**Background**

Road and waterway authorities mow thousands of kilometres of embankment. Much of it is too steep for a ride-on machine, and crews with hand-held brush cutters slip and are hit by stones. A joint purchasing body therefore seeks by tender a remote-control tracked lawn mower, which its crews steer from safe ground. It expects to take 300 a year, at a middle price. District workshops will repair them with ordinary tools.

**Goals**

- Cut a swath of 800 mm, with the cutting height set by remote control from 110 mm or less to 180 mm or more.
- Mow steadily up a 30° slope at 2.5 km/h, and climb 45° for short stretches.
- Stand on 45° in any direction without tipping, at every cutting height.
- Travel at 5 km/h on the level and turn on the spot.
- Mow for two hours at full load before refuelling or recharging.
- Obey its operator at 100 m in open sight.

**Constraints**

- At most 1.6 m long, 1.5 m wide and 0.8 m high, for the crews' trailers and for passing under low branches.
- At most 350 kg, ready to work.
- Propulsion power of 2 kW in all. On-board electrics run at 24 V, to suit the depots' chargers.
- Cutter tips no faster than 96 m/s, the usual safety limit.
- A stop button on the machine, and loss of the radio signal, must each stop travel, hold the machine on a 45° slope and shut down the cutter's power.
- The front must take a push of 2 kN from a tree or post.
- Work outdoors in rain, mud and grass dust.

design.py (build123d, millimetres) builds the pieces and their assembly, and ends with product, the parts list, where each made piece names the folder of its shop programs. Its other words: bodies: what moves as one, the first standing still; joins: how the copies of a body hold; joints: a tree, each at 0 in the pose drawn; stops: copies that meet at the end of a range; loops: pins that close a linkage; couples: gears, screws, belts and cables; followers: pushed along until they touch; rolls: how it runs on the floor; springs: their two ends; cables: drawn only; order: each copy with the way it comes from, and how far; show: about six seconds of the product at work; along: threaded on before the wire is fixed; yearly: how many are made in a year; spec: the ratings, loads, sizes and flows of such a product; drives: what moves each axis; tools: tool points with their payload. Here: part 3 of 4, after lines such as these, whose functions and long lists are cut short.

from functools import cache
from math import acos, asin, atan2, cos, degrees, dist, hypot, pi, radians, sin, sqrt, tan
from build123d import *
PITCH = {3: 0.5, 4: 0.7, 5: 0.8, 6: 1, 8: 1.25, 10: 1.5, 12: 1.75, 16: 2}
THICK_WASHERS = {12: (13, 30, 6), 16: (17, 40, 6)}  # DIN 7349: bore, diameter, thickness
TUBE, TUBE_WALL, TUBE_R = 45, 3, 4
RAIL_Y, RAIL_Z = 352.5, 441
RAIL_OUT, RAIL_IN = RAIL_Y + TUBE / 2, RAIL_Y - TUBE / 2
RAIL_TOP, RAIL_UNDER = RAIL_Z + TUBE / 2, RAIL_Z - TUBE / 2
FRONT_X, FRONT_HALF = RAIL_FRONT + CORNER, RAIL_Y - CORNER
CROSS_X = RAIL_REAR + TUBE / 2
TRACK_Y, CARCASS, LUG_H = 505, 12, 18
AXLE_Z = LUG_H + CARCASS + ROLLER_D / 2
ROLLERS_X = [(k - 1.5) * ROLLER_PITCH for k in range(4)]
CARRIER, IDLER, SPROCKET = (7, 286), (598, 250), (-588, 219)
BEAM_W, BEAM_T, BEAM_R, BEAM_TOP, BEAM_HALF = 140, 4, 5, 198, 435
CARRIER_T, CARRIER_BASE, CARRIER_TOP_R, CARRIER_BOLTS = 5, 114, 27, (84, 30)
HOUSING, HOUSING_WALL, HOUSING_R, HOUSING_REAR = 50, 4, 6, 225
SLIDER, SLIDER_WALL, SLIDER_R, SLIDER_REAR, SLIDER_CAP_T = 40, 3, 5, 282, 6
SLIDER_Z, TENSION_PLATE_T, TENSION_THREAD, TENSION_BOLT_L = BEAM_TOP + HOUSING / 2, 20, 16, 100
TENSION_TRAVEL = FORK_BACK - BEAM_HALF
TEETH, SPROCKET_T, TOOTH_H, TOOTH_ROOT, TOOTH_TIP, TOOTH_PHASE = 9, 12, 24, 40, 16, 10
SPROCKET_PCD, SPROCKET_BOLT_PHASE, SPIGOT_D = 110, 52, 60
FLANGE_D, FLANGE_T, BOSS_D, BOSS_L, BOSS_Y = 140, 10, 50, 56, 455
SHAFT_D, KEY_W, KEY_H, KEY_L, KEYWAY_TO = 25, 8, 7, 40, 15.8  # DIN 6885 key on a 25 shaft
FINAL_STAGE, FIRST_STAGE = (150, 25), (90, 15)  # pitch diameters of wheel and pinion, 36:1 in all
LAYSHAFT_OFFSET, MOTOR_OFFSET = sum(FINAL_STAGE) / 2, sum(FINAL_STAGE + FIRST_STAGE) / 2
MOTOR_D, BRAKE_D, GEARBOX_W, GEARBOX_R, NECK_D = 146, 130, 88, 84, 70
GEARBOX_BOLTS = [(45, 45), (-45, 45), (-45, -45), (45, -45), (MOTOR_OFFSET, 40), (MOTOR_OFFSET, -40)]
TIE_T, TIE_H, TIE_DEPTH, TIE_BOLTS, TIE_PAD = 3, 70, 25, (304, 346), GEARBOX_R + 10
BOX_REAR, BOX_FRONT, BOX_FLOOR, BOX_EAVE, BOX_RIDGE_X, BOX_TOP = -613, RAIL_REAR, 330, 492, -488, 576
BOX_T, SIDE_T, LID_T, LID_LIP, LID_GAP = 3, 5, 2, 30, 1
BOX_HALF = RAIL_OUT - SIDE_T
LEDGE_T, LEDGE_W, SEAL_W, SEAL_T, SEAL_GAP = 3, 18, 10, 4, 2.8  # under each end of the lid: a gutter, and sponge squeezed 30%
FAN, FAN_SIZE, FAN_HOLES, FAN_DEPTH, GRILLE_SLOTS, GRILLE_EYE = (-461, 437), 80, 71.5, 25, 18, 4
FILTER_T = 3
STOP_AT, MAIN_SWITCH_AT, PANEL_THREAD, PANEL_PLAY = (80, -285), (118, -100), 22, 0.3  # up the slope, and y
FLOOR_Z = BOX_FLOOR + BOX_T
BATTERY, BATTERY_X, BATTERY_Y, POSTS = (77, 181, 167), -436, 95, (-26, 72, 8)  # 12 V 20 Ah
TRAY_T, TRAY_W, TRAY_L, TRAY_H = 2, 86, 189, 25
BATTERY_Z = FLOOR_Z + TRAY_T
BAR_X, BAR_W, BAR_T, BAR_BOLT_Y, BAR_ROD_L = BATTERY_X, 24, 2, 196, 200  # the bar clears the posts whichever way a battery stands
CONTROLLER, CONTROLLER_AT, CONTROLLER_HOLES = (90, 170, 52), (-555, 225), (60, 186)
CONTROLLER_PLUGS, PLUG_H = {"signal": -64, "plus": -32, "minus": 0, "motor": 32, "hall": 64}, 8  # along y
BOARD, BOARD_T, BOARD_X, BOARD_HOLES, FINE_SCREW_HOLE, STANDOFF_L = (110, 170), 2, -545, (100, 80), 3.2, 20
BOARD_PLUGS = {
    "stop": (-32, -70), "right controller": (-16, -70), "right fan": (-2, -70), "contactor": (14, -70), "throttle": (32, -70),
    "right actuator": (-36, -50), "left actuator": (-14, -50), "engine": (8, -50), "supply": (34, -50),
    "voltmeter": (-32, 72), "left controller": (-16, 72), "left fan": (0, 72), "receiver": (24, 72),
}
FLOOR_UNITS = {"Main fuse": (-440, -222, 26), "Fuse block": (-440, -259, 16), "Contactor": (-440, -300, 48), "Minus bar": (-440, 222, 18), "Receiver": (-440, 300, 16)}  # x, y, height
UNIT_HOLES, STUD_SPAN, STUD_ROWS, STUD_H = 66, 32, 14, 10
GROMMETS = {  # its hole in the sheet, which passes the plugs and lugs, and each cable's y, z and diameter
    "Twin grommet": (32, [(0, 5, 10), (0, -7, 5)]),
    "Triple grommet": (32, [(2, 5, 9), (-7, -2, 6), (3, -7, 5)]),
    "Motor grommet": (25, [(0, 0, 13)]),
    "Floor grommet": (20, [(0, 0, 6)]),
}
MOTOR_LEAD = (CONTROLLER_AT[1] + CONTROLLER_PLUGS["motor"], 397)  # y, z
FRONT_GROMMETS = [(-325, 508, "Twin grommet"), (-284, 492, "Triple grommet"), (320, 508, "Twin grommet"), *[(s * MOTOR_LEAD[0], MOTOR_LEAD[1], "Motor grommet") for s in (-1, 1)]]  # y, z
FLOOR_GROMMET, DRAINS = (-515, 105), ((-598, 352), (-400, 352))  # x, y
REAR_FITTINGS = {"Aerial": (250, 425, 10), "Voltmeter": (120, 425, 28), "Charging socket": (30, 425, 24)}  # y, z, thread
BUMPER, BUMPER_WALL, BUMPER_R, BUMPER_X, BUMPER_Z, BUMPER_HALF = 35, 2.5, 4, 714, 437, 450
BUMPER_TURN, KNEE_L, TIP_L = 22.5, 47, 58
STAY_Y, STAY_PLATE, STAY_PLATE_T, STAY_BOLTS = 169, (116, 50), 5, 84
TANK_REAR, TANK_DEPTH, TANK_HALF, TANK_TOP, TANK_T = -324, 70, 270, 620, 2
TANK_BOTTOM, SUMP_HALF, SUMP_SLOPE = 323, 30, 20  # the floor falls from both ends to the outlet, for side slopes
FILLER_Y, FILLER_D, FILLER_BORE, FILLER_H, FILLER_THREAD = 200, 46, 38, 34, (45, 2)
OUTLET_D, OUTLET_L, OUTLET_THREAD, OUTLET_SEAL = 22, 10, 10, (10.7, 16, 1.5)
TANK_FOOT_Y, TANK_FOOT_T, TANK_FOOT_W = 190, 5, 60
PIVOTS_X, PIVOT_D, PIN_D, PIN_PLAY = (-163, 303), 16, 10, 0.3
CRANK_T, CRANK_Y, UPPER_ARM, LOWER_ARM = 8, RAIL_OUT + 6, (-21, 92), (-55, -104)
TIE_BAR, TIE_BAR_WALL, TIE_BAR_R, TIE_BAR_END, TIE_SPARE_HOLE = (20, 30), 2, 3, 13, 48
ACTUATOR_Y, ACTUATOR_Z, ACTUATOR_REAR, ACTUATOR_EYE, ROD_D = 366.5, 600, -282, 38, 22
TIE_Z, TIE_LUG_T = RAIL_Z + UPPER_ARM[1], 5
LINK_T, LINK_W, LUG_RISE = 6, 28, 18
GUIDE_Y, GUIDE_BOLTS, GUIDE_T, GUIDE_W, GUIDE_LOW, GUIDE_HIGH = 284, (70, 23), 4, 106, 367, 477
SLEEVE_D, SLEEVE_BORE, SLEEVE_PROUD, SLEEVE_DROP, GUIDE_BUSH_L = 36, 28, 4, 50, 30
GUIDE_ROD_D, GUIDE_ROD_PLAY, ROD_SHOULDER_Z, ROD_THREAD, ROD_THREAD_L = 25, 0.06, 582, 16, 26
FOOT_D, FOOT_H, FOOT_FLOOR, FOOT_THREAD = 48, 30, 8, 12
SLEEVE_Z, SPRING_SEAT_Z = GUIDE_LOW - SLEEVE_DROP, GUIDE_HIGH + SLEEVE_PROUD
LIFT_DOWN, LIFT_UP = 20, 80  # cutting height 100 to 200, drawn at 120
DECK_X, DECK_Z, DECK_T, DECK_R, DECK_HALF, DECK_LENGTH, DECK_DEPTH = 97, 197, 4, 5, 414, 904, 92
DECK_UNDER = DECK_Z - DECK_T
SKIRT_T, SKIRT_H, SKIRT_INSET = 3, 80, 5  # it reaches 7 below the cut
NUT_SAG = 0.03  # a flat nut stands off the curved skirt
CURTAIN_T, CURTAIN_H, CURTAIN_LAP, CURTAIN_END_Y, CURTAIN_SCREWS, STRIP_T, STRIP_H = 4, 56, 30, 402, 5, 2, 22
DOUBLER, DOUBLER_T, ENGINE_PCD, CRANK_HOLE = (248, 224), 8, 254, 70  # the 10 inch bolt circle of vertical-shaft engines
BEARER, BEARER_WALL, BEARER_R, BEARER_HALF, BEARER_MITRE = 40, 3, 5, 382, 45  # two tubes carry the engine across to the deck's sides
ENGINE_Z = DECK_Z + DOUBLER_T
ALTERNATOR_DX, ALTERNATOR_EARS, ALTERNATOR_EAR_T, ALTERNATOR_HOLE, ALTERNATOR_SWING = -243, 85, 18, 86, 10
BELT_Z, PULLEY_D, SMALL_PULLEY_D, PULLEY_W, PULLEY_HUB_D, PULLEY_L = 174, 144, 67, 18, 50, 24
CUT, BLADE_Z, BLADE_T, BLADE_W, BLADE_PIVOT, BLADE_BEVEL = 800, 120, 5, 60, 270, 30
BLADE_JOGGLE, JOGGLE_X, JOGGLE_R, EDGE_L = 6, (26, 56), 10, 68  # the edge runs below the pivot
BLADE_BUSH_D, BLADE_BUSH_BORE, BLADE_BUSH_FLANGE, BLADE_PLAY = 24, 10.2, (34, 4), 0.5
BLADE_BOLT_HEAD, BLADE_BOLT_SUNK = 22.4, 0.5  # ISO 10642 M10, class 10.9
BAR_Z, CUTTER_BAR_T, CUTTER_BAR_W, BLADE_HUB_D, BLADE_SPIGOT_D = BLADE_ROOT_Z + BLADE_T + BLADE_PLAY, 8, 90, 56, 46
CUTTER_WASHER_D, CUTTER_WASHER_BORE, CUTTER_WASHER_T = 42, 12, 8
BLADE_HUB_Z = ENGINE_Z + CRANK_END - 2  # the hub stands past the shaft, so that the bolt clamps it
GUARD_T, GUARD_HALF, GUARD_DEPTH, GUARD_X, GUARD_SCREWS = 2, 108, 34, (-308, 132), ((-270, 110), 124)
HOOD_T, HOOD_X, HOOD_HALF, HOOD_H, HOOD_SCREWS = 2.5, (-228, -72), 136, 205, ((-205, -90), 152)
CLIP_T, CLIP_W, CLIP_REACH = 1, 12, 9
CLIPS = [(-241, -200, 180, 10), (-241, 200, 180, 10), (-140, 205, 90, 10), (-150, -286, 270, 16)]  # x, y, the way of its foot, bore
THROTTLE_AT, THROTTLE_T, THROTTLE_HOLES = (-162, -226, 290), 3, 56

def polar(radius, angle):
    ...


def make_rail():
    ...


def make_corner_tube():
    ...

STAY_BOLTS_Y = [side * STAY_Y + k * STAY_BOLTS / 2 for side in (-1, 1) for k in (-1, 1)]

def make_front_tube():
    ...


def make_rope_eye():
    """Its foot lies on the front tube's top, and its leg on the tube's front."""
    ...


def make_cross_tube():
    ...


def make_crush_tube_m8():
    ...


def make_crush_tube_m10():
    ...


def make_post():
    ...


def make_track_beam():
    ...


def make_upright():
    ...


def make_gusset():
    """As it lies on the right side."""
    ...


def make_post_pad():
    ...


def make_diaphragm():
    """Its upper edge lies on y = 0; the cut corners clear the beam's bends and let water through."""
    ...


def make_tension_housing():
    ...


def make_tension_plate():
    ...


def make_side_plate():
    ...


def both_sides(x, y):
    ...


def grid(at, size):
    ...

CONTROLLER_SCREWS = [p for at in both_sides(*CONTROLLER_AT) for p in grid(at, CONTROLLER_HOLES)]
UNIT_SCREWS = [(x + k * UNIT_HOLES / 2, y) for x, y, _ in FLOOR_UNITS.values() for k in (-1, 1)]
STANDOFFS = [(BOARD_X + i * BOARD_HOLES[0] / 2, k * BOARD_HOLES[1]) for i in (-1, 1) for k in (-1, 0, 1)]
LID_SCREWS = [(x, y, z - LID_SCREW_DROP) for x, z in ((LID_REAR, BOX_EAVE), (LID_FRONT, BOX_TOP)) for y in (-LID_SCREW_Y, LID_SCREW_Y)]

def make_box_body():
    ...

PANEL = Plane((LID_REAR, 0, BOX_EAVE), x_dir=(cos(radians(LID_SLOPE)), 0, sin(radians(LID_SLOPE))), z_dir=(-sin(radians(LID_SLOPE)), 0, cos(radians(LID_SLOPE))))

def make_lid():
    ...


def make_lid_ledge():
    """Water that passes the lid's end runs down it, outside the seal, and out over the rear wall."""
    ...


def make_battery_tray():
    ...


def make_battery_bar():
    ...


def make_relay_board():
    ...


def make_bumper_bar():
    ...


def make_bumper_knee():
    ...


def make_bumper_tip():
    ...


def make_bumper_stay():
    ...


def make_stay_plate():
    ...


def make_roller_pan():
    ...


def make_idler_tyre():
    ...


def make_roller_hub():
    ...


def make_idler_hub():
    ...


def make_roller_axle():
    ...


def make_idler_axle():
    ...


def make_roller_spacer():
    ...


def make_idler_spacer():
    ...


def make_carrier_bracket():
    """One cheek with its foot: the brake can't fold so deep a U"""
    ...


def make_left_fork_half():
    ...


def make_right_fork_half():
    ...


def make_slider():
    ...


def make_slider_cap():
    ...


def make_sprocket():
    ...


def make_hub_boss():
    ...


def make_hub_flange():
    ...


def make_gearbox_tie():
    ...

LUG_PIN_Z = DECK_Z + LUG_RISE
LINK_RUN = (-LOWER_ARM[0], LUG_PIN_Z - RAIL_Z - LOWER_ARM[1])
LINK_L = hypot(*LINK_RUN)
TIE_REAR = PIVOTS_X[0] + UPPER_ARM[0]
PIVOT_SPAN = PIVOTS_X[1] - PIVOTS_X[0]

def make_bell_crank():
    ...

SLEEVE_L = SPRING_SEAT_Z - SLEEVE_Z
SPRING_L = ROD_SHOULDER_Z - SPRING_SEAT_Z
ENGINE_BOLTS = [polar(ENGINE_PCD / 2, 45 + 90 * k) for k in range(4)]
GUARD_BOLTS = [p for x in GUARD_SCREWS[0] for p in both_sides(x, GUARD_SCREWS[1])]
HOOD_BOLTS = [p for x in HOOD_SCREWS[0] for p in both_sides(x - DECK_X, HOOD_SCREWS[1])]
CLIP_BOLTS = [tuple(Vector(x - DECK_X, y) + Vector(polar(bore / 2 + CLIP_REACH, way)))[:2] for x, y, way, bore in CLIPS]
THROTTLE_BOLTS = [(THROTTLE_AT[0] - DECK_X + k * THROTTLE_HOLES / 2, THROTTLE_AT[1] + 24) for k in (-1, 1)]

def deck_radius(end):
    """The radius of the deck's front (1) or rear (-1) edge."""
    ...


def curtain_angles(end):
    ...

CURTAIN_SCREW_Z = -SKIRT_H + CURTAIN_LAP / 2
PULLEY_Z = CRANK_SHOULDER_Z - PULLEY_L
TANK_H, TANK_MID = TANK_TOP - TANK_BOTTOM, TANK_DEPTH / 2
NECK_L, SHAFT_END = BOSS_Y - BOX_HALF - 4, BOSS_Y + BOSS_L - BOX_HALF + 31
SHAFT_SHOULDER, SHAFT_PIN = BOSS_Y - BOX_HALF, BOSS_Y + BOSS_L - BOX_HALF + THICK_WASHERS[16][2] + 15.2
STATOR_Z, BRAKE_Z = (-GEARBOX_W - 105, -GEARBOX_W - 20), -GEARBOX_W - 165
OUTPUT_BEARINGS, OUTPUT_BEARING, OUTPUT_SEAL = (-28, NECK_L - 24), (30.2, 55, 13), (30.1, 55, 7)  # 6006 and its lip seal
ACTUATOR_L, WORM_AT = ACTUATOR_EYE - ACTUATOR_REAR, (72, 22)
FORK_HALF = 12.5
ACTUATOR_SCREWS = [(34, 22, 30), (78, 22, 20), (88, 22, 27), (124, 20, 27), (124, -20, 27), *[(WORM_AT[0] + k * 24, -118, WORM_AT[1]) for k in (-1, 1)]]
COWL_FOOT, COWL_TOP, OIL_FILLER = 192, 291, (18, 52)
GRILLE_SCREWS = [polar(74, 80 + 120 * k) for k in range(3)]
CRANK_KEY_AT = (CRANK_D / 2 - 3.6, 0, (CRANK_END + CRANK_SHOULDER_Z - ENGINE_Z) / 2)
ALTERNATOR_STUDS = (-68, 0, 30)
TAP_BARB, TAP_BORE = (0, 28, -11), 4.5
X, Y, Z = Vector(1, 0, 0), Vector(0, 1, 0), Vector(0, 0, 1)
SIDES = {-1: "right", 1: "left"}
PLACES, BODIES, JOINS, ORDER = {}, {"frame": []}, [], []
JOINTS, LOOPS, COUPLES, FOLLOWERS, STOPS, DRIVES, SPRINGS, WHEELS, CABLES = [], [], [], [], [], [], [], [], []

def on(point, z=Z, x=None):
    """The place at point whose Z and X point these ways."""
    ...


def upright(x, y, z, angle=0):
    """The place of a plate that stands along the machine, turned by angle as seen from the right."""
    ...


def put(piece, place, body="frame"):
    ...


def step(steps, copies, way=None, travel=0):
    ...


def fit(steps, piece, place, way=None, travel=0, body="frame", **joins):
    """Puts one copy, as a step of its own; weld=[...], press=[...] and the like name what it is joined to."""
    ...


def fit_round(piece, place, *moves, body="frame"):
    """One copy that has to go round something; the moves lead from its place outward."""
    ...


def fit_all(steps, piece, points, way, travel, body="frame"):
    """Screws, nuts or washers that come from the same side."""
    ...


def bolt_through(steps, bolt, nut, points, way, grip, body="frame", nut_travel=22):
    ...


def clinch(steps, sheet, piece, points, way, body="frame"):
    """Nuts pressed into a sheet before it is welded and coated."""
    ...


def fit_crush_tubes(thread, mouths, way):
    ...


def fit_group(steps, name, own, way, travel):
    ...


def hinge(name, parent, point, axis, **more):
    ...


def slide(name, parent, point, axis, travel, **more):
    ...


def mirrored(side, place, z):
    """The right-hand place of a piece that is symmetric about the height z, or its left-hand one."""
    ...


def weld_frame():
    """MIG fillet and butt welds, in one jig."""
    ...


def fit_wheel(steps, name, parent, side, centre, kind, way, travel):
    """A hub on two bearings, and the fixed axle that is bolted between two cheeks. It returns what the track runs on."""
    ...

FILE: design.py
def fit_undercarriage(s):
    side, y = SIDES[s], s * TRACK_Y
    for e in (-1, 1):
        fit(ORDER, "Carrier bracket", on((CARRIER[0], y, BEAM_TOP), Z, e * X), Z, 20)
    bolt_through(ORDER, "Bolt M10x25", "Locknut M10", [(*p, BEAM_TOP + CARRIER_T) for p in grid((CARRIER[0], y), CARRIER_BOLTS)], Z, CARRIER_T + BEAM_T)
    pans = {}
    for k, x in enumerate(ROLLERS_X, 1):
        pans[f"{side} roller {k}"] = fit_wheel(ORDER, f"{side} roller {k}", "frame", s, (x, AXLE_Z), "road", -Z, 120)[k == len(ROLLERS_X)]
    pans[f"{side} carrier"] = fit_wheel(ORDER, f"{side} carrier", "frame", s, CARRIER, "carrier", Z, 120)[0]
    own, fork = [], f"{side} idler slide"
    slider = fit(own, "Slider", Pos(SLIDER_REAR, y, SLIDER_Z), body=fork)
    cap = fit(own, "Slider cap", on((SLIDER_REAR, y, SLIDER_Z), -X, -Y), -X, 20, fork, weld=[slider])
    cheek = fit(own, "Left fork half", Pos(IDLER[0], y, IDLER[1]), X, 20, fork, weld=[slider])
    fit(own, "Right fork half", Pos(IDLER[0], y, IDLER[1]), -Y, 20, fork, weld=[slider, cheek])
    slide(fork, "frame", (BEAM_HALF, y, SLIDER_Z), X, (-TENSION_TRAVEL, 0))  # the taut track ends it; the bolt has 14 more for stretch
    pans[f"{side} idler"] = fit_wheel(own, f"{side} idler", fork, s, IDLER, "idler", X, 120)[0]
    fit_group(ORDER, fork, own, X, 180)
    own, screw, tip = [], f"{side} tension bolt", SLIDER_REAR - SLIDER_CAP_T
    head = tip - TENSION_BOLT_L
    bolt = fit(own, "Tension bolt", on((head, y, SLIDER_Z), -X), body=screw)
    fit(own, "Tension locknut", on((HOUSING_REAR - TENSION_PLATE_T, y, SLIDER_Z), -X), X, 90, screw)
    fit_group(ORDER, screw, own, -X, 72)
    JOINTS.append({"name": screw, "type": "screw", "on": "frame", "moves": screw, "at": [head, y, SLIDER_Z], "axis": list(X), "pitch": PITCH[16], "range": [-360 * (tip - HOUSING_REAR + TENSION_PLATE_T) / PITCH[16], 0], "comes_out": True})
    FOLLOWERS.append({"joint": fork, "between": [cap, bolt], "toward": -1})  # the track's tension holds the fork on the bolt
    STOPS.append({"joint": fork, "at": -TENSION_TRAVEL, "between": [cheek, f"Tension housing-{1 + (s > 0)}"]})
    return pans


def fit_track_drive(s):
    side, out = SIDES[s], s * Y
    wheel, layshaft, rotor = f"{side} sprocket", f"{side} layshaft", f"{side} motor"
    axis = Vector(SPROCKET[0], 0, SPROCKET[1])
    face = on(axis + out * BOX_HALF, out)
    middle, motor = face * Pos(LAYSHAFT_OFFSET, 0, 0), face * Pos(MOTOR_OFFSET, 0, 0)
    unit = [put("Gearbox case", face), put("Gearbox output shaft", face, wheel), put("Motor stator", motor), put("Motor rotor", motor, rotor), put("Motor brake", motor), put("Gearbox layshaft", middle, layshaft)]
    unit += [*[put("Gearbox bearing", face * Pos(0, 0, z)) for z in OUTPUT_BEARINGS], put("Gearbox lip seal", face * Pos(0, 0, NECK_L - OUTPUT_SEAL[2]))]
    ORDER.append({"put": unit, "path": [list(-out * (SHAFT_END + 3)), list(-Z * 200)]})
    fit_all(ORDER, "Gearbox bolt, thread lock", [axis + Vector(x, s * RAIL_OUT, z) for x, z in GEARBOX_BOLTS], out, 28)
    fit(ORDER, "Sprocket key", face * Pos(SHAFT_D / 2 - 4, 0, SHAFT_SHOULDER + BOSS_L / 2), X, 12, wheel)
    own = []
    boss = fit(own, "Hub boss", on(axis + out * BOSS_Y, out), body=wheel)
    fit(own, "Hub flange", upright(SPROCKET[0], s * (TRACK_Y - SPROCKET_T / 2 - FLANGE_T / 2), SPROCKET[1], SPROCKET_BOLT_PHASE), -out, 50, wheel, weld=[boss])
    sprocket = fit(own, "Sprocket", upright(SPROCKET[0], s * TRACK_Y, SPROCKET[1], TOOTH_PHASE), out, 20, wheel)
    studs = [axis + Vector(x, s * (TRACK_Y + SPROCKET_T / 2), z) for x, z in (polar(SPROCKET_PCD / 2, SPROCKET_BOLT_PHASE + 90 * k) for k in range(4))]
    fit_all(own, "Bolt M12x40", [p - out * (SPROCKET_T + FLANGE_T) for p in studs], -out, 45, wheel)
    fit_all(own, "Locknut M12", studs, out, 22, wheel)
    fit_group(ORDER, wheel, own, out, 130)
    fit_all(ORDER, "Hub washer", [axis + out * (BOSS_Y + BOSS_L)], out, 35, wheel)
    fit_all(ORDER, "Castle nut", [axis + out * (BOSS_Y + BOSS_L + THICK_WASHERS[16][2])], out, 30, wheel)
    fit(ORDER, "Hub split pin", face * Pos(0, 0, SHAFT_PIN), X, 36, wheel)
    hinge(wheel, "frame", axis + out * TRACK_Y, Y)
    hinge(rotor, "frame", motor.position, Y)
    hinge(layshaft, "frame", middle.position, Y)
    COUPLES.append({"follows": layshaft, "drive": wheel, "ratio": -FINAL_STAGE[0] / FINAL_STAGE[1], "between": [unit[5], unit[1]], "unit": True})
    COUPLES.append({"follows": rotor, "drive": layshaft, "ratio": -FIRST_STAGE[0] / FIRST_STAGE[1], "between": [unit[3], unit[5]], "unit": True})
    DRIVES.append({"joint": wheel, "by": [unit[2], unit[3]], "rated": 105, "peak": 160, "speed": 925, "brake": True})  # rated up to 3 km/h, enough for 33 degrees; 6 km/h on the level
    return sprocket


def fit_guide(s):
    own, out = [], s * Y
    bracket = fit(own, "Guide bracket", on((DECK_X, s * RAIL_IN, RAIL_Z), Z, -s * X))
    sleeve = fit(own, "Guide sleeve", Pos(DECK_X, s * GUIDE_Y, SLEEVE_Z), Z, SLEEVE_L + 10, weld=[bracket])
    for z, way in ((SLEEVE_Z, -Z), (SPRING_SEAT_Z, Z)):
        fit(own, "Guide bush", on((DECK_X, s * GUIDE_Y, z), -way), way, GUIDE_BUSH_L + 5, press=[sleeve])
    fit_crush_tubes(8, [(x, s * RAIL_IN, z) for x, z in grid((DECK_X, RAIL_Z), GUIDE_BOLTS)], -out)
    fit_group(ORDER, f"{SIDES[s]} guide", own, -out, 30)
    bolt_through(ORDER, "Bolt M8x60", "Locknut M8", [(x, s * RAIL_OUT, z) for x, z in grid((DECK_X, RAIL_Z), GUIDE_BOLTS)], out, TUBE + GUIDE_T, nut_travel=90)

def fit_deck():
    own, top, engine = [], Vector(DECK_X, 0, DECK_Z), Pos(DECK_X, 0, ENGINE_Z)
    above = lambda points, z: [(DECK_X + x, y, z) for x, y in points]
    deck = fit(own, "Deck", Pos(top), body="deck")
    clinch(own, deck, "Clinch nut M6", above(GUARD_BOLTS, DECK_Z), Z, "deck")
    clinch(own, deck, "Clinch nut M6", above(HOOD_BOLTS + THROTTLE_BOLTS + CLIP_BOLTS, DECK_UNDER), -Z, "deck")
    doubler = fit(own, "Engine doubler", Pos(top), Z, 20, "deck", weld=[deck])
    for e in (-1, 1):
        fit(own, "Deck bearer", on(top + (e * (DOUBLER[0] + BEARER) / 2, -BEARER_HALF, BEARER / 2), -X, Y), Z, 20, "deck", weld=[deck, doubler])
    edges = {end: Pos(DECK_X + end * (DECK_LENGTH / 2 - deck_radius(end)), 0, DECK_UNDER) * Rot(0, 0, 90 - 90 * end) for end in (1, -1)}
    names = {1: "Front", -1: "Rear"}
    for end, place in edges.items():
        fit(own, f"{names[end]} skirt", place, -Z, 100, "deck", weld=[deck])
    for s in SIDES:
        for x in PIVOTS_X:
            fit(own, "Deck lug", upright(x, s * CRANK_Y, LUG_PIN_Z), Z, 20, "deck", weld=[deck])
    for end, place in edges.items():
        fit(own, f"{names[end]} curtain", place, end * X, 30, "deck")
        fit(own, f"{names[end]} strip", place, end * X, 30, "deck")
        for angle in curtain_angles(end):
            head = Plane(place * Rot(0, 0, angle) * Pos(deck_radius(end) - SKIRT_INSET + CURTAIN_T + STRIP_T, 0, CURTAIN_SCREW_Z) * Rot(0, 90, 0))
            fit(own, "Button screw M6x20", head.location, head.z_dir, 24, "deck")
            fit_all(own, "Locknut M6", [head.origin - head.z_dir * (STRIP_T + CURTAIN_T + SKIRT_T + NUT_SAG)], -head.z_dir, 16, "deck")
    for s in SIDES:
        fit(own, "Rod foot", Pos(top + s * GUIDE_Y * Y), Z, 20, "deck")
        fit(own, "Guide rod", Pos(top + (0, s * GUIDE_Y, FOOT_FLOOR)), Z, FOOT_H, "deck")
    fit_all(own, "Rod washer", above(both_sides(0, GUIDE_Y), DECK_UNDER), -Z, 10, "deck")
    fit_all(own, "Rod bolt, thread lock", above(both_sides(0, GUIDE_Y), DECK_UNDER - THICK_WASHERS[FOOT_THREAD][2]), -Z, 38, "deck")  # drawn tight once the deck hangs in its guides

    block, crankshaft = put("Engine block", engine, "deck"), put("Engine crankshaft", engine, "cutter")
    covers = [put(piece, engine, "deck") for piece in ("Engine cowl", "Engine rocker cover", "Engine silencer")]
    covers += [put("Engine grille screw", engine * Pos(x, y, COWL_TOP + 6), "deck") for x, y in GRILLE_SCREWS]
    step(own, [block, crankshaft, *covers, put("Engine oil cap", engine * on((OIL_FILLER[0], -146, OIL_FILLER[1]), -Y), "deck")], Z, 90)
    fit_all(own, "Engine bolt, thread lock", above(ENGINE_BOLTS, DECK_UNDER), -Z, 38, "deck")
    alternator = Pos(top + ALTERNATOR_DX * X)
    rotor = put("Alternator rotor", alternator, "alternator")
    step(own, [put("Alternator case", alternator, "deck"), rotor], Z, 45)
    ears = both_sides(ALTERNATOR_DX, ALTERNATOR_EARS)
    fit_all(own, "Coach bolt", above(ears, DECK_UNDER), -Z, 44, "deck")
    fit_all(own, "Washer M10", above(ears, DECK_Z + ALTERNATOR_EAR_T), Z, 24, "deck")
    fit_all(own, "Locknut M10", above(ears, DECK_Z + ALTERNATOR_EAR_T + 2), Z, 22, "deck")
    fit(own, "Crankshaft key", engine * Pos(CRANK_KEY_AT), X, 10, "cutter")
    pulley = fit(own, "Crank pulley", Pos(DECK_X, 0, PULLEY_Z), -Z, 70, "cutter")
    belt = put("Alternator belt", Pos(DECK_X, 0, BELT_Z), "deck")
    own.append({"put": [belt], "in_place": "wound"})  # endless, and laid on with the alternator swung in
    fit(own, "Belt guard", Pos(DECK_X, 0, DECK_UNDER), -Z, 80, "deck")
    fit_all(own, "Button screw M6x12, thread lock", above(GUARD_BOLTS, DECK_UNDER - GUARD_T), -Z, 14, "deck")

    rotor_steps = []
    blade_hub = fit(rotor_steps, "Blade hub", Pos(DECK_X, 0, BLADE_HUB_Z), body="cutter")
    fit(rotor_steps, "Cutter bar", Pos(DECK_X, 0, BAR_Z), -Z, 20, "cutter", weld=[blade_hub])
    for k, e in enumerate((1, -1), 1):
        pivot = Vector(DECK_X + e * BLADE_PIVOT, 0, BLADE_Z)
        fit(rotor_steps, "Blade", on(pivot, Z, e * X), -Z, 15, f"blade {k}")
        fit(rotor_steps, "Blade bush", Pos(pivot + Z * BLADE_JOGGLE), -Z, 25, "cutter")
        fit_all(rotor_steps, "Blade bolt", [pivot + Z * (BLADE_JOGGLE - BLADE_BUSH_FLANGE[1] + BLADE_BOLT_SUNK)], -Z, 35, "cutter")
        fit_all(rotor_steps, "Blade nut", [(pivot.X, 0, BAR_Z + CUTTER_BAR_T)], Z, 16, "cutter")
    fit_group(own, "cutter", rotor_steps, -Z, 70)
    fit_all(own, "Cutter washer", [(DECK_X, 0, BLADE_HUB_Z)], -Z, 10, "cutter")
    fit_all(own, "Cutter bolt, thread lock", [(DECK_X, 0, BLADE_HUB_Z - CUTTER_WASHER_T)], -Z, 43, "cutter")

    x, y, z = THROTTLE_AT
    fit(own, "Throttle bracket", Pos(x, y, DECK_Z), Z, 20, "deck")
    fit_all(own, "Button screw M6x12, thread lock", above(THROTTLE_BOLTS, DECK_Z + THROTTLE_T), Z, 14, "deck")
    fit(own, "Throttle actuator", upright(x, y, z), -Y, 20, "deck")
    fit_all(own, "Button screw M6x16, thread lock", [(x + k * THROTTLE_HOLES / 2, y + THROTTLE_T, z) for k in (-1, 1)], Y, 18, "deck")
    fit(own, "Alternator hood", Pos(top), Z, 180, "deck")
    fit_all(own, "Button screw M6x12, thread lock", above(HOOD_BOLTS, DECK_Z + HOOD_T), Z, 14, "deck")
    for x, y, way, bore in CLIPS:
        fit(own, f"Cable clip {bore}", Pos(x, y, DECK_Z) * Rot(0, 0, way), Z, 20, "deck")
    fit_all(own, "Button screw M6x12, thread lock", above(CLIP_BOLTS, DECK_Z + 2 * CLIP_T), Z, 14, "deck")
    fit_group(ORDER, "deck", own, -Z, 560)

    slide("deck", "frame", (DECK_X, -GUIDE_Y, RAIL_Z), Z, (-LIFT_DOWN, LIFT_UP))
    hinge("cutter", "deck", top, -Z)
    hinge("alternator", "deck", alternator.position, -Z)
    for k, e in enumerate((1, -1), 1):
        hinge(f"blade {k}", "cutter", (DECK_X + e * BLADE_PIVOT, 0, BLADE_Z), Z, holds_by="load")  # centrifugal force holds it out
    COUPLES.append({"follows": "alternator", "drive": "cutter", "between": [rotor, pulley], "belt": belt})
    DRIVES.append({"joint": "cutter", "by": [block, crankshaft], "rated": 30, "peak": 32, "speed": 13500})  # 7 kW at 2250 rpm, the blades' tips at 94 m/s; the 16 hp are its rating at full speed


def actuator_stroke(lift):
    """How far the actuator extends to raise the deck by lift."""
    drop, arm = RAIL_Z - LUG_PIN_Z - lift, hypot(*LOWER_ARM)
    turn = acos((arm**2 + drop**2 - LINK_L**2) / (2 * arm * drop)) - atan2(-LOWER_ARM[0], -LOWER_ARM[1])
    x, z = UPPER_ARM
    return hypot(ACTUATOR_L + x * cos(turn) + z * sin(turn) - x, z * cos(turn) - x * sin(turn) - z) - ACTUATOR_L


STROKE = [int(10 * actuator_stroke(lift)) / 10 for lift in (-LIFT_DOWN, LIFT_UP)]  # 75 in all: the actuator's limit switches end it
PIN_HEAD_Y = CRANK_Y + CRANK_T / 2 + 0.2
LINK_Y = CRANK_Y - CRANK_T / 2 - 0.5 - LINK_T / 2
PINS = {  # diameter, the face that its head lies on, the inner face that its washer lies on, washer, split pin
    "Pivot pin": (PIVOT_D, PIN_HEAD_Y + 3, RAIL_IN, 3, 4),
    "Tie pin": (PIN_D, PIN_HEAD_Y, ACTUATOR_Y - TIE_BAR[0] / 2, 2, 3.2),
    "Link pin": (PIN_D, PIN_HEAD_Y, LINK_Y - LINK_T / 2, 2, 3.2),
}


def pin_grip(pin):
    _, outer, inner, washer, split_pin = PINS[pin]
    return outer - inner + washer + 0.47 * split_pin


def fit_pin(pin, s, x, z, body):
    d, outer, inner, _, _ = PINS[pin]
    head = on((x, s * outer, z), s * Y, Z)
    if outer > PIN_HEAD_Y:
        fit_all(ORDER, f"Washer M{d}", [(x, s * PIN_HEAD_Y, z)], s * Y, 10, body)
    fit(ORDER, pin, head, s * Y, pin_grip(pin) + 14, body)
    fit_round(f"Washer M{d}", on((x, s * inner, z), -s * Y), -s * Y * 18, Z * BEARER, body=body)
    fit(ORDER, f"Split pin for {d}", head * Pos(0, 0, -pin_grip(pin)), Z, d + 10, body)


def fit_lift(s):
    side, out = SIDES[s], s * Y
    rod_top = Vector(DECK_X, s * GUIDE_Y, ROD_SHOULDER_Z)
    spring = fit(ORDER, "Lift spring", Pos(rod_top - Z * SPRING_L), Z, SPRING_L + 35)
    fit_all(ORDER, "Spring washer", [rod_top], Z, 30, "deck")
    fit_all(ORDER, "Locknut M16", [rod_top + Z * 3], Z, 28, "deck")
    SPRINGS.append({"copy": spring, "from": ["frame", list(rod_top - Z * SPRING_L)], "to": ["deck", list(rod_top)]})
    tie, cranks = f"{side} tie bar", [f"{side} {end} crank" for end in ("rear", "front")]
    for x, crank in zip(PIVOTS_X, cranks):
        own, link, knee = [], crank.replace("crank", "link"), (x + LOWER_ARM[0], RAIL_Z + LOWER_ARM[1])
        plate = fit(own, "Bell crank", upright(x, s * CRANK_Y, RAIL_Z), body=crank)
        fit(own, "Crank bush", on((x, s * (CRANK_Y - CRANK_T / 2), RAIL_Z), out), -out, 15, crank, press=[plate])
        fit_group(ORDER, crank, own, out, 20)
        fit_pin("Pivot pin", s, x, RAIL_Z, "frame")
        fit_round("Lift link", upright(knee[0], s * LINK_Y, knee[1], degrees(atan2(*LINK_RUN[::-1]))), -out * 30, Z * BEARER, body=link)
        fit_pin("Link pin", s, *knee, link)
        fit_pin("Link pin", s, x, LUG_PIN_Z, link)
        hinge(crank, "frame", (x, s * CRANK_Y, RAIL_Z), Y)
        hinge(link, crank, (knee[0], s * CRANK_Y, knee[1]), Y)
        LOOPS.append({"between": [link, "deck"], "at": [x, s * CRANK_Y, LUG_PIN_Z], "axis": list(Y)})
    own = []
    bar = fit(own, "Tie bar", Pos(TIE_REAR - TIE_BAR_END, s * ACTUATOR_Y, TIE_Z), body=tie)
    for e in (-1, 1):
        fit(own, "Tie bar lug", upright(ACTUATOR_EYE, s * ACTUATOR_Y + e * (TIE_BAR[0] + TIE_LUG_T) / 2, ACTUATOR_Z), e * Y, 20, tie, weld=[bar])
    fit_group(ORDER, tie, own, Z, 60)
    for x in (TIE_REAR, TIE_REAR + PIVOT_SPAN):
        fit_pin("Tie pin", s, x, TIE_Z, tie)
    hinge(tie, cranks[0], (TIE_REAR, s * CRANK_Y, TIE_Z), Y)
    LOOPS.append({"between": [tie, cranks[1]], "at": [TIE_REAR + PIVOT_SPAN, s * CRANK_Y, TIE_Z], "axis": list(Y)})

    case, lift = f"{side} actuator", f"{side} lift"
    eye = on((ACTUATOR_REAR, s * ACTUATOR_Y, ACTUATOR_Z), s * Z)
    unit = [put(f"Actuator {part}", eye, case) for part in ("case", "eye", "tube", "wiper")]
    unit += [put(f"Actuator {part}", eye * on((WORM_AT[0], y, WORM_AT[1]), -Y), case) for part, y in (("motor", -40), ("motor cap", -92))]
    unit += [put("Actuator screw", eye * on(at, Y if at[1] > 0 else -Y), case) for at in ACTUATOR_SCREWS]
    unit.append(put("Actuator rod", eye, lift))
    step(ORDER, unit, Z, 80)
    for x, half, body in ((ACTUATOR_REAR, FORK_HALF, case), (ACTUATOR_EYE, TIE_BAR[0] / 2 + TIE_LUG_T, tie)):  # pivots: their locknuts are only run up snug
        fit_all(ORDER, "Actuator bolt", [(x, s * (ACTUATOR_Y + half), ACTUATOR_Z)], out, 55, body)
        fit_all(ORDER, "Locknut M10", [(x, s * (ACTUATOR_Y - half), ACTUATOR_Z)], -out, 28, body)
    hinge(case, "frame", eye.position, Y)
    slide(lift, case, (ACTUATOR_EYE, s * ACTUATOR_Y, ACTUATOR_Z), X, STROKE)
    LOOPS.append({"between": [lift, tie], "at": [ACTUATOR_EYE, s * ACTUATOR_Y, ACTUATOR_Z], "axis": list(Y)})
    DRIVES.append({"joint": lift, "by": [unit[0], unit[-1]], "rated": 2500, "peak": 3000, "speed": 8, "brake": True})  # its screw locks itself, in place of a brake


def fit_electrics():
    box, floor = "Box body-1", lambda points, rise=0: [(x, y, FLOOR_Z + rise) for x, y in points]
    for x, y in both_sides(*FLOOR_GROMMET):
        fit(ORDER, "Floor grommet", Pos(x, y, BOX_FLOOR), Z, 12, snap=[box])
    for y, z, grommet in FRONT_GROMMETS:
        fit(ORDER, grommet, on((BOX_FRONT - BOX_T, y, z), X), -X, 12, snap=[box])
    fit(ORDER, "Relay board", Pos(BOARD_X, 0, BOX_FLOOR + STANDOFF_L), Z, 260)
    fit_all(ORDER, "Pan screw M3x6, nylon patch", [(x, y, BOX_FLOOR + STANDOFF_L + BOARD_T) for x, y in STANDOFFS], Z, 10)
    for s in SIDES:
        fit(ORDER, "Motor controller", on((CONTROLLER_AT[0], s * CONTROLLER_AT[1], FLOOR_Z), Z, s * X), Z, 260)
    for piece, (x, y, _) in FLOOR_UNITS.items():
        fit(ORDER, piece, Pos(x, y, FLOOR_Z), Z, 260)
    fit_all(ORDER, "Pan screw M5x10, nylon patch", floor(CONTROLLER_SCREWS + UNIT_SCREWS, 3), Z, 12)
    for s in SIDES:
        fan = on((FAN[0], s * (BOX_HALF - FILTER_T - FAN_DEPTH / 2) - FAN_DEPTH / 2, FAN[1]), Y)  # both blow the same way: in on the right, out on the left
        for piece, place in (("Fan filter", on((FAN[0], s * BOX_HALF, FAN[1]), -s * Y)), ("Fan", fan)):
            fit_round(piece, place, -s * Y * (LEDGE_W + 4), Z * 190)
        bolt_through(ORDER, "Pan screw M4x40", "Locknut M4", [(x, s * RAIL_OUT, z) for x, z in grid(FAN, (FAN_HOLES, FAN_HOLES))], s * Y, SIDE_T + FILTER_T + FAN_DEPTH)
    rods = both_sides(BAR_X, BAR_BOLT_Y)
    for point in floor(both_sides(BATTERY_X, BATTERY_Y), TRAY_T):
        fit(ORDER, "Battery", Pos(point), Z, 260)
    fit(ORDER, "Battery bar", Pos(BAR_X, 0, BATTERY_Z + BATTERY[2]), Z, 90)
    fit_all(ORDER, "Battery rod", floor(rods, BAR_ROD_L - 15), Z, BAR_ROD_L + 5)
    fit_all(ORDER, "Locknut M6", floor(rods, -BOX_T), -Z, 16)
    fit_all(ORDER, "Locknut M6", floor(rods, TRAY_T + BATTERY[2] + BAR_T), Z, 80)
    for piece, (y, z, d) in REAR_FITTINGS.items():
        fit(ORDER, piece, on((BOX_REAR, y, z), -X), -X, 35)
        fit_all(ORDER, f"Panel nut M{d}", [(BOX_REAR + BOX_T, y, z)], X, 30)


def fit_lid():
    """It is shut when all leads are plugged in."""
    for k, s in enumerate(SIDES, 1):
        fit(ORDER, "Lid seal", Pos(0, s * (BOX_HALF - LEDGE_W + SEAL_W / 2), 0), Z, 100, glue=[f"Lid ledge-{k}"])
    own, normal = [], PANEL.z_dir
    fit(own, "Lid", Pos())
    fit(own, "Stop button guard", PANEL.location * Pos(*STOP_AT), normal, 10)
    for piece, at in (("Emergency stop button", STOP_AT), ("Main switch", MAIN_SWITCH_AT)):
        fit(own, piece, PANEL.location * Pos(*at), normal, 100)
        fit_all(own, f"Panel nut M{PANEL_THREAD}", [PANEL.from_local_coords((*at, -LID_T))], -normal, 55)
    fit_group(ORDER, "lid", own, Z, 130)
    fit_all(ORDER, "Button screw M6x12, thread lock", LID_SCREWS[:2], -X, 14)
    fit_all(ORDER, "Button screw M6x12, thread lock", LID_SCREWS[2:], X, 14)


def fit_tank():
    """TIG seams all round, leak-tested."""
    own, foot = [], Vector(TANK_REAR, 0, TANK_BOTTOM)
    shell = fit(own, "Tank shell", Pos(foot))
    fit(own, "Filler neck", Pos(foot + (TANK_MID, FILLER_Y, TANK_H)), Z, 15, weld=[shell])
    trough = fit(own, "Tank trough", Pos(foot), -X, 70, weld=[shell])
    fit(own, "Tank outlet", Pos(foot + (TANK_MID, 0, 0)), -Z, 15, weld=[trough])
    back = fit(own, "Tank back", on(foot, X), -X, 15, weld=[shell, trough])
    for s in SIDES:
        fit(own, "Tank foot", Pos(TANK_REAR, s * TANK_FOOT_Y, RAIL_TOP), -X, 15, weld=[back])
    seat = PLACES["Tank outlet"][0] * Pos(0, 0, -OUTLET_L - OUTLET_SEAL[2])
    fit(own, "Fuel tap seal", seat, -Z, 10)
    fit(own, "Fuel tap", seat, -Z, 16)
    fit(own, "Fuel cap", PLACES["Filler neck"][0] * Pos(0, 0, FILLER_H), Z, 16)
    fit_crush_tubes(8, [(CROSS_X, s * TANK_FOOT_Y, RAIL_TOP) for s in SIDES], Z)
    fit_group(ORDER, "tank", own, Z, 340)
    bolt_through(ORDER, "Bolt M8x65", "Locknut M8", [(CROSS_X, s * TANK_FOOT_Y, RAIL_TOP + TANK_FOOT_T) for s in SIDES], Z, TUBE + TANK_FOOT_T)


def fit_bumper():
    own, face = [], FRONT_X + TUBE / 2
    bar = fit(own, "Bumper bar", Pos(BUMPER_X, BUMPER_HALF, BUMPER_Z) * Rot(0, 0, -90))
    for s in SIDES:
        place, last = Pos(BUMPER_X, -BUMPER_HALF, BUMPER_Z) * Rot(0, 0, -90), bar
        for piece, length in (("Bumper knee", KNEE_L), ("Bumper knee", KNEE_L), ("Bumper tip", TIP_L)):
            place = place * Rot(0, 0, -BUMPER_TURN)
            last = fit(own, piece, mirrored(s, place, BUMPER_Z), Z, 45, weld=[last])
            place = place * Pos(length, 0, 0)
        stay = fit(own, "Bumper stay", Pos(face + STAY_PLATE_T, s * STAY_Y, BUMPER_Z), -X, 20, weld=[bar])
        fit(own, "Stay plate", on((face, s * STAY_Y, BUMPER_Z), X), -X, 20, weld=[stay])
    fit_crush_tubes(10, [(face, y, RAIL_Z) for y in STAY_BOLTS_Y], X)
    fit_group(ORDER, "bumper", own, X, 40)
    fit_all(ORDER, "Washer M10", [(face - TUBE, y, RAIL_Z) for y in STAY_BOLTS_Y], -X, 10)
    bolt_through(ORDER, "Bolt M10x65", "Locknut M10", [(face + STAY_PLATE_T, y, RAIL_Z) for y in STAY_BOLTS_Y], X, TUBE + STAY_PLATE_T + 2)


def fit_track(s, sprocket, pans):
    track = put("Rubber track", Pos(0, s * TRACK_Y, 0))
    ORDER.append({"put": [track], "in_place": "wound"})  # endless, and levered on with the idler slid back
    COUPLES.extend({"follows": name, "drive": f"{SIDES[s]} sprocket", "between": [copy, sprocket], "belt": track} for name, copy in pans.items())
    WHEELS.extend([name, copy] for name, copy in pans.items() if name.endswith(("roller 1", "roller 4")))  # all four rollers run on the track, and the track on the floor


weld_frame()
fit_electrics()
SPROCKETS = {s: fit_track_drive(s) for s in SIDES}
TRACK_PANS = {s: fit_undercarriage(s) for s in SIDES}
fit(ORDER, "Gearbox tie", on((SPROCKET[0] - TIE_PAD, 0, SPROCKET[1]), -X, Z), -X, 30)
for piece, depth, travel in (("Washer M10", TIE_T, 10), ("Gearbox bolt, thread lock", TIE_T + 2, 28)):
    fit_all(ORDER, piece, [(SPROCKET[0] - TIE_PAD - depth, s * y, SPROCKET[1]) for s in SIDES for y in TIE_BOLTS], -X, travel)
fit_tank()
for s in SIDES:
    fit_guide(s)
fit_deck()
for s in SIDES:
    fit_lift(s)
for s in SIDES:
    fit_track(s, SPROCKETS[s], TRACK_PANS[s])
fit_bumper()
fit_lid()


# ---------------------------------------------------------------- wiring
RED_WIRE, BLACK_WIRE, ORANGE_WIRE = "red plastic", "black rubber", "#f0501e plastic"
MAIN, BRANCH, PHASES, LOOM, LEAD, CORE = 9, 8, 13, 6, 5, 3.5  # across: 25 and 16 mm2, 3 x 6 mm2 in silicone, several cores, two or three cores, 2.5 mm2


def via(point, way=None, body="frame"):
    """A station of a cable; with no way given, it passes smoothly between its neighbours."""
    return body, Vector(point), way


def on_deck(point, way=None):
    return via(point, way, "deck")


def cable(d, finish, *stations):
    points = [point for _, point, _ in stations]
    smooth = lambda k: (points[k] - points[k - 1]).normalized() + (points[k + 1] - points[k]).normalized()
    CABLES.append({"d": d, "finish": finish, "through": [[body, list(point), list(Vector(way or smooth(k)).normalized())] for k, (body, point, way) in enumerate(stations)]})


def lane(start, x, z, end):
    """Up from a terminal, and across the box at (x, z) until near end."""
    way, run = (1 if end[1] > start[1] else -1), lambda point: hypot(x - point[0], z - point[2])
    first, last = start[1] + way * run(start), end[1] - way * run(end)
    ys = (first, last) if way * (last - first) > 20 else ((first + last) / 2,)
    return [via(start, Z), *[via((x, y, z), way * Y) for y in ys]]


def bridge(d, finish, start, x, z, end):
    cable(d, finish, *lane(start, x, z, end), via(end, -Z))


def arch(d, finish, start, z, end):
    cable(d, finish, via(start, Z), via(((start[0] + end[0]) / 2, (start[1] + end[1]) / 2, z), (end[0] - start[0], end[1] - start[1], 0)), via(end, -Z))


def stud(name, k, row=0):
    x, y, h = FLOOR_UNITS[name]
    return x + k * STUD_SPAN / 2, y + row * STUD_ROWS / 2, FLOOR_Z + h + STUD_H


def post(s, k):
    """Each battery has its plus on the right, at k = -1."""
    return BATTERY_X + POSTS[0], s * BATTERY_Y + k * POSTS[1], BATTERY_Z + BATTERY[2] + POSTS[2]


def controller_plug(s, name):
    return CONTROLLER_AT[0], s * (CONTROLLER_AT[1] + CONTROLLER_PLUGS[name]), FLOOR_Z + CONTROLLER[2] + PLUG_H


def board_plug(name):
    return BOARD_X + BOARD_PLUGS[name][0], BOARD_PLUGS[name][1], BOX_FLOOR + STANDOFF_L + BOARD_T + 10


def rear_fitting(name, depth):
    return BOX_REAR + depth, *REAR_FITTINGS[name][:2]


def grommet(k, hole):
    y, z, name = FRONT_GROMMETS[k]
    dy, dz, _ = GROMMETS[name][1][hole]
    return via((BOX_FRONT - BOX_T / 2, y + dy, z + dz), X)


def in_clip(k, way, shift=0):
    x, y, _, bore = CLIPS[k]
    return on_deck((x, y + shift, DECK_Z + bore / 2 + CLIP_T + 0.2), way)


def wire_supply():
    switch, inward = lambda y, depth: PANEL.from_local_coords((MAIN_SWITCH_AT[0], MAIN_SWITCH_AT[1] + y, -depth)), -PANEL.z_dir
    x, y, z = post(1, -1)
    cable(MAIN, RED_WIRE, via((x - 4, -y, z - 3), (-1, -0.7, 0)), via((x - 42, -34, z - 3), -X), via((x - 76, 0, z - 3), Y), via((x - 42, 34, z - 3), X), via((x - 4, y, z - 3), (1, -0.7, 0)))
    arch(MAIN, RED_WIRE, post(-1, -1), 538, (*stud("Main fuse", 0)[:2], post(-1, -1)[2]))
    CABLES[-1]["through"].append(["frame", list(stud("Main fuse", 0)), list(-Z)])
    # Both leads of the main switch lie in a loop, so that the lid can be laid aside.
    cable(MAIN, RED_WIRE, via(stud("Main fuse", 1), Z), via((-420, -228, 500), Z), via((-415, -180, 548), Y), via((-415, -50, 548), Y), via((-455, -10, 545), -X), via((-495, -50, 538), -Y), via(switch(PANEL_THREAD / 2, 28), -Y))
    cable(MAIN, RED_WIRE, via(switch(0, 40), inward + (-0.4, 0, 0)), via((-497, -60, 486), Y), via((-533, -24, 490), -X), via((-569, -60, 486), -Y), via((-565, -170, 478), -Y), via((-490, -255, 462)), via(stud("Contactor", 1), -Z))
    arch(MAIN, BLACK_WIRE, post(1, 1), 538, (*stud("Minus bar", 1)[:2], post(1, 1)[2]))
    CABLES[-1]["through"].append(["frame", list(stud("Minus bar", 1)), list(-Z)])
    arch(BRANCH, RED_WIRE, stud("Contactor", -1), 452, controller_plug(-1, "plus"))
    bridge(BRANCH, RED_WIRE, stud("Contactor", -1), -524, 470, controller_plug(1, "plus"))
    arch(BRANCH, BLACK_WIRE, stud("Minus bar", -1), 440, controller_plug(1, "minus"))
    start, end = stud("Minus bar", 0), controller_plug(-1, "minus")
    cable(BRANCH, BLACK_WIRE, via(start, Z), via((-492, 204, 445)), *lane(start, -536, 478, end)[1:], via(end, -Z))
    for source, row in (("Main fuse", 1), ("Contactor", -1)):  # thin leads have a fuse of their own beside their source
        arch(CORE, RED_WIRE, stud(source, 1), stud(source, 1)[2] + 14, stud("Fuse block", 1, row))
    cable(CORE, RED_WIRE, via(stud("Fuse block", -1, -1), Z), via((-476, -262, 385)), via((-494, -205, 425), Y), via((-494, -110, 425), Y), via(board_plug("supply"), -Z))
    cable(CORE, BLACK_WIRE, via(stud("Minus bar", -1), Z), via((-478, 210, 398)), *lane((-494, 170, 415), -494, 415, board_plug("supply"))[1:], via(board_plug("supply"), -Z))
    socket = rear_fitting("Charging socket", 24)
    for finish, start, rise, z, s in ((RED_WIRE, stud("Fuse block", -1, 1), (-480, -238, 400), 440, -1), (BLACK_WIRE, stud("Minus bar", -1), (-480, 208, 412), 432, 1)):
        cable(CORE, finish, via(start, Z), via(rise), via((-502, s * 150, z), -s * Y), via((-545, socket[1] + s * 20, z)), via(Vector(socket) + s * 5 * Y, -X))


def wire_controls():
    button = PANEL.from_local_coords((*STOP_AT, -48))
    cable(LOOM, BLACK_WIRE, via(board_plug("stop"), Z), via((-585, -140, 440), -Y), via((-590, -310, 435), -Y), via((-555, -345, 440), X), via((-520, -310, 455), Y), via(button, PANEL.z_dir + (0.5, 0, 0)))
    x, y, _ = FLOOR_UNITS["Contactor"]
    cable(LEAD, BLACK_WIRE, *lane(board_plug("contactor"), -503, 398, (x, y, 365))[:2], via((-503, -275, 385)), via((x - 25, y, 365), X))
    bridge(LOOM, BLACK_WIRE, board_plug("receiver"), -510, 405, stud("Receiver", -1))
    cable(3, BLACK_WIRE, via(stud("Receiver", 1), Z), via((-480, 305, 455)), via((-555, 272, 450)), via(rear_fitting("Aerial", 18), -X))
    cable(4, BLACK_WIRE, via(board_plug("voltmeter"), Z), via((-562, 100, 408)), via(rear_fitting("Voltmeter", 24), -X))
    for s, side in SIDES.items():
        bridge(LEAD, BLACK_WIRE, board_plug(f"{side} controller"), CONTROLLER_AT[0] - 6, 420, controller_plug(s, "signal"))
        fan = (FAN[0] - FAN_SIZE / 2, s * (BOX_HALF - FILTER_T - FAN_DEPTH / 2), FAN[1] - 20)
        cable(4, BLACK_WIRE, *lane(board_plug(f"{side} fan"), -528, 402, fan), via(fan, X))


def wire_track_motor(s):
    y, x, z = s * MOTOR_LEAD[0], SPROCKET[0] + MOTOR_OFFSET, SPROCKET[1]
    gland = (x + MOTOR_D / 2 + 2, y - s * 10, z)
    cable(PHASES, ORANGE_WIRE, via(controller_plug(s, "motor"), Z), via((-512, y, 436), X), via((-405, y, MOTOR_LEAD[1]), X), grommet(3 + (s > 0), 0), via((-342, y, 353), -Z), via((-331, gland[1], z + 44), -Z), via(gland, -X))
    hole = (FLOOR_GROMMET[0], s * FLOOR_GROMMET[1], BOX_FLOOR)
    cable(LOOM, BLACK_WIRE, via(controller_plug(s, "hall"), Z), via((-540, s * 258, 440), -s * Y), via((-520, s * 150, 414), -s * Y), via((hole[0], hole[1], 372), -Z), via(hole, -Z), via((-508, s * 84, 275), -Z), via((x - 45, s * (BOX_HALF + BRAKE_Z), z + 20), s * Y))


def wire_actuator(s):
    k, z = 1 + s, ACTUATOR_Z + s * WORM_AT[1]
    y = FRONT_GROMMETS[k][0]
    boss = (ACTUATOR_REAR + WORM_AT[0] + 31, s * (ACTUATOR_Y - 31), z)
    cable(LEAD, BLACK_WIRE, *lane(board_plug(f"{SIDES[s]} actuator"), -512, 450 + 8 * s, (-470, y, 490))[:2], via((-470, y - s * 35, 488)), grommet(k, 1), via((-300, s * 322, 512)), via((-215, s * 324, z - 52)),
          via((-150, s * 332, z - 25), Z), via(boss, -X, f"{SIDES[s]} actuator"))

def wire_deck():
    """Each lead hangs in a free loop between the box and the deck."""
    x, _, z = Vector(DECK_X + ALTERNATOR_DX, 0, DECK_Z) + ALTERNATOR_STUDS
    for s, finish, inside in ((-1, BLACK_WIRE, [via(stud("Main fuse", -1), Z), via((-460, -236, 430)), via((-462, -300, 468))]), (1, BLACK_WIRE, [via(stud("Minus bar", 1), Z), via((-440, 285, 455))])):
        cable(MAIN + 1, finish, *inside, grommet(1 + s, 0), via((-290, s * 310, 490)), via((-222, s * 304, 445)), on_deck((-205, s * 308, 300)), on_deck((-234, s * 272, 222)), in_clip(s > 0, -s * Y), on_deck((-241, s * 125, z - 14)), on_deck((x, s * 20, z), -s * Y))
    over = DECK_Z + BEARER + 10  # the leads' way across the rear bearer
    cable(MAIN, BLACK_WIRE, on_deck((x, 20, z + 7), (0, 1, 0.4)), on_deck((-198, 85, 258)), on_deck((-140, 108, 262), X), on_deck((-60, 108, 256)), on_deck((DECK_X - 100, 90, over + 5), (1, -0.6, 0)))  # earth strap: the deck's coat doesn't conduct
    starter = Vector(DECK_X - 52, -122, ENGINE_Z + 100)
    cable(MAIN, BLACK_WIRE, via(stud("Contactor", 1), Z), via((-426, -286, 455), Z), grommet(1, 0), via((-300, -290, 472)), via((-250, -289, 425)), on_deck((-230, -286, 265)), in_clip(3, X, 3.2),
          on_deck((-62, -255, over)), on_deck((-15, -195, 270)), on_deck(starter + (*polar(34, 225), 0), (1, 1, 0)))
    cable(LOOM, BLACK_WIRE, *lane(board_plug("engine"), -503, 455, (-450, -280, 480))[:2], via((-450, -268, 480)), grommet(1, 1), via((-302, -299, 465)), via((-256, -297, 418)), on_deck((-232, -296, 258)), in_clip(3, X, -4.6),
          on_deck((-62, -266, over)), on_deck((15, -205, 285)), on_deck(starter + (0, -34, 30), Y))
    tx, ty, tz = THROTTLE_AT
    cable(LEAD, BLACK_WIRE, *lane(board_plug("throttle"), -494, 446, (-450, -272, 474))[:2], via((-448, -258, 474)), grommet(1, 2), via((-304, -281, 460)), via((-266, -279, 405)), on_deck((-258, -264, 315)), on_deck((tx - 43, ty - 17, tz - 12), X))
    cable(LEAD, BLACK_WIRE, on_deck((tx + 55, ty - 18, tz - 12), X), on_deck((-50, -236, 340)), on_deck((-40, -215, 425)), on_deck((-45, -140, 452), Y), on_deck((-48, -70, 400)), on_deck((DECK_X - 112, -20, 350), X))  # throttle cable
    tap = (PLACES["Fuel tap"][0] * Pos(TAP_BARB)).position
    cable(10, "black rubber NBR", via(tap, Y), via((tap.X, 110, 316)), via((-258, 190, 332)), on_deck((-208, 205, 245)), in_clip(2, X), on_deck((-58, 203, over)), on_deck((110, 175, 275)), on_deck((DECK_X + 162, 112, ENGINE_Z + 140), X))  # fuel hose; a spring clip holds each end on its barb


# Rails   24 V battery: two 12 V 20 Ah starter batteries in series, to the middle stud of the twin fuse. The alternator (28 V, 70 A) comes in by its
#         100 A side, so neither the main switch nor the 175 A fuse parts it from them. The socket (10 A) has a 15 A fuse.
#         24 V switched: through the 175 A side and the main switch (200 A) to the starter's solenoid (70 A for seconds, on 25 mm2; back by the
#         engine's earth strap and the alternator's minus lead) and through a 15 A fuse to the relay board.
#         24 V drive: on through the contactor (200 A); 50 A rated and 80 A peak a side, 160 A in all, on 16 mm2.
#         24 V auxiliary, 10 A fuse, and 5 V, 0.5 A: both on the relay board.
# Loads   Track motors: a controller each, by the orange cable; Hall sensors and brake coil by the black one.
#         Lift actuators (2.5 A each): K1 right and K2 left, against K3, which they share. Their potentiometers go to the microcontroller,
#         in the same lead, and it holds the side that leads by 1 mm.
#         Starter solenoid K4, ignition earth K5, fuel valve K6: the engine loom. Contactor coil, controllers' enable: K6. Fans, voltmeter, throttle actuator: auxiliary rail.
#         Receiver: 5 V; its pulses go through the board to the controllers and the throttle actuator.
# Stop    One contact of the button opens the supply of all relay coils, the other that of contactor, fuel valve and the controllers' enable: the
#         contactor drops, the brakes close, the ignition is earthed and the fuel is shut off. The enable, a third core in each pulse lead, closes
#         the brakes downhill too, where the motors feed their controllers. The main switch shuts all off at a standstill. A broken engine loom
#         shuts the fuel off, and a broken pulse lead closes its brake.
# A cable ends on its stud or plug; its lug, nut and insulating boot aren't drawn
wire_supply()
wire_controls()
for s in SIDES:
    wire_track_motor(s)
    wire_actuator(s)
wire_deck()

# ---------------------------------------------------------------- materials and bought units
S235, S355, DC01, C45 = "mild steel S235", "structural steel S355", "steel DC01", "steel C45"
RED, BLACK, ZINC, RUBBER, PLASTIC, YELLOW = "#e4162f paint", "#111314 paint", "zinc steel", "black rubber", "black plastic", "yellow plastic"
GEARED_MOTOR = "brushless motor 24 V 1000 W, rated at 3000 rpm, to 5600 rpm by field weakening, with Hall sensor encoder, 36:1 gearbox and spring brake 8 N m"
ACTUATOR = "linear actuator 24 V 60 W 2500 N, stroke 75, self-locking lead screw, with potentiometer, limit switches and suppressor"
ENGINE = "petrol engine 452 cc 16 hp, vertical shaft, 24 V starter, fuel pump, normally closed fuel valve 24 V, governed to 2250 rpm"
ALTERNATOR = "alternator 28 V 70 A with self-exciting regulator (no lamp or ignition lead) and SPZ pulley"


def made(folder, material, finish, **more):
    return {"folder": folder, "material": material, "finish": finish, **more}


def unit(name, finish, grams, material=C45, **more):
    return {"bought": name, "finish": finish, "material": material, "grams": grams, **more}


def tapped(d, start, end, pitch=None, male=False):
    return {"male": male, "d": d, "pitch": pitch or PITCH[d], "from": list(start), "to": list(end)}


def panel_thread(d):
    return [tapped(d, (0, 0, -15), (0, 0, 0), 1.5, male=True)]


GEARBOX_THREADS = [tapped(10, (x, y, 0), (x, y, -24)) for x, y in GEARBOX_BOLTS] + [tapped(10, (-TIE_PAD, 0, y - BOX_HALF), (24 - TIE_PAD, 0, y - BOX_HALF)) for y in TIE_BOLTS]


if __name__ == "__main__":
    assembly = Compound(children=[
        *[place * make_rail() for place in PLACES["Rail"]],  # Rail
        *[place * make_corner_tube() for place in PLACES["Corner tube"]],  # Corner tube
        *[place * make_front_tube() for place in PLACES["Front tube"]],  # Front tube
        *[place * make_rope_eye() for place in PLACES["Rope eye"]],  # Rope eye
        *[place * make_cross_tube() for place in PLACES["Cross tube"]],  # Cross tube
        *[place * make_crush_tube_m8() for place in PLACES["Crush tube M8"]],  # Crush tube M8
        *[place * make_crush_tube_m10() for place in PLACES["Crush tube M10"]],  # Crush tube M10
        *[place * make_post() for place in PLACES["Post"]],  # Post
        *[place * make_track_beam() for place in PLACES["Track beam"]],  # Track beam
        *[place * make_upright() for place in PLACES["Actuator upright"]],  # Actuator upright
        *[place * make_gusset() for place in PLACES["Gusset"]],  # Gusset
        *[place * make_post_pad() for place in PLACES["Post pad"]],  # Post pad
        *[place * make_diaphragm() for place in PLACES["Beam diaphragm"]],  # Beam diaphragm
        *[place * make_tension_housing() for place in PLACES["Tension housing"]],  # Tension housing
        *[place * make_tension_plate() for place in PLACES["Tension plate"]],  # Tension plate
        *[place * make_side_plate() for place in PLACES["Side plate"]],  # Side plate
        *[place * make_box_body() for place in PLACES["Box body"]],  # Box body
        *[place * make_lid() for place in PLACES["Lid"]],  # Lid
        *[place * make_lid_ledge() for place in PLACES["Lid ledge"]],  # Lid ledge
        *[place * make_battery_tray() for place in PLACES["Battery tray"]],  # Battery tray
        *[place * make_battery_bar() for place in PLACES["Battery bar"]],  # Battery bar
        *[place * make_relay_board() for place in PLACES["Relay board"]],  # Relay board
        *[place * make_bumper_bar() for place in PLACES["Bumper bar"]],  # Bumper bar
        *[place * make_bumper_knee() for place in PLACES["Bumper knee"]],  # Bumper knee
        *[place * make_bumper_tip() for place in PLACES["Bumper tip"]],  # Bumper tip
        *[place * make_bumper_stay() for place in PLACES["Bumper stay"]],  # Bumper stay
        *[place * make_stay_plate() for place in PLACES["Stay plate"]],  # Stay plate
        *[place * make_roller_pan() for place in PLACES["Roller pan"]],  # Roller pan
        *[place * make_idler_tyre() for place in PLACES["Idler tyre"]],  # Idler tyre
        *[place * make_roller_hub() for place in PLACES["Roller hub"]],  # Roller hub
        *[place * make_idler_hub() for place in PLACES["Idler hub"]],  # Idler hub
        *[place * make_roller_axle() for place in PLACES["Roller axle"]],  # Roller axle
        *[place * make_idler_axle() for place in PLACES["Idler axle"]],  # Idler axle
        *[place * make_roller_spacer() for place in PLACES["Roller spacer"]],  # Roller spacer
        *[place * make_idler_spacer() for place in PLACES["Idler spacer"]],  # Idler spacer
        *[place * make_carrier_bracket() for place in PLACES["Carrier bracket"]],  # Carrier bracket
        *[place * make_left_fork_half() for place in PLACES["Left fork half"]],  # Left fork half
        *[place * make_right_fork_half() for place in PLACES["Right fork half"]],  # Right fork half
        *[place * make_slider() for place in PLACES["Slider"]],  # Slider
        *[place * make_slider_cap() for place in PLACES["Slider cap"]],  # Slider cap
        *[place * make_sprocket() for place in PLACES["Sprocket"]],  # Sprocket
        *[place * make_hub_boss() for place in PLACES["Hub boss"]],  # Hub boss
        *[place * make_hub_flange() for place in PLACES["Hub flange"]],  # Hub flange
        *[place * make_gearbox_tie() for place in PLACES["Gearbox tie"]],  # Gearbox tie
        *[place * make_bell_crank() for place in PLACES["Bell crank"]],  # Bell crank
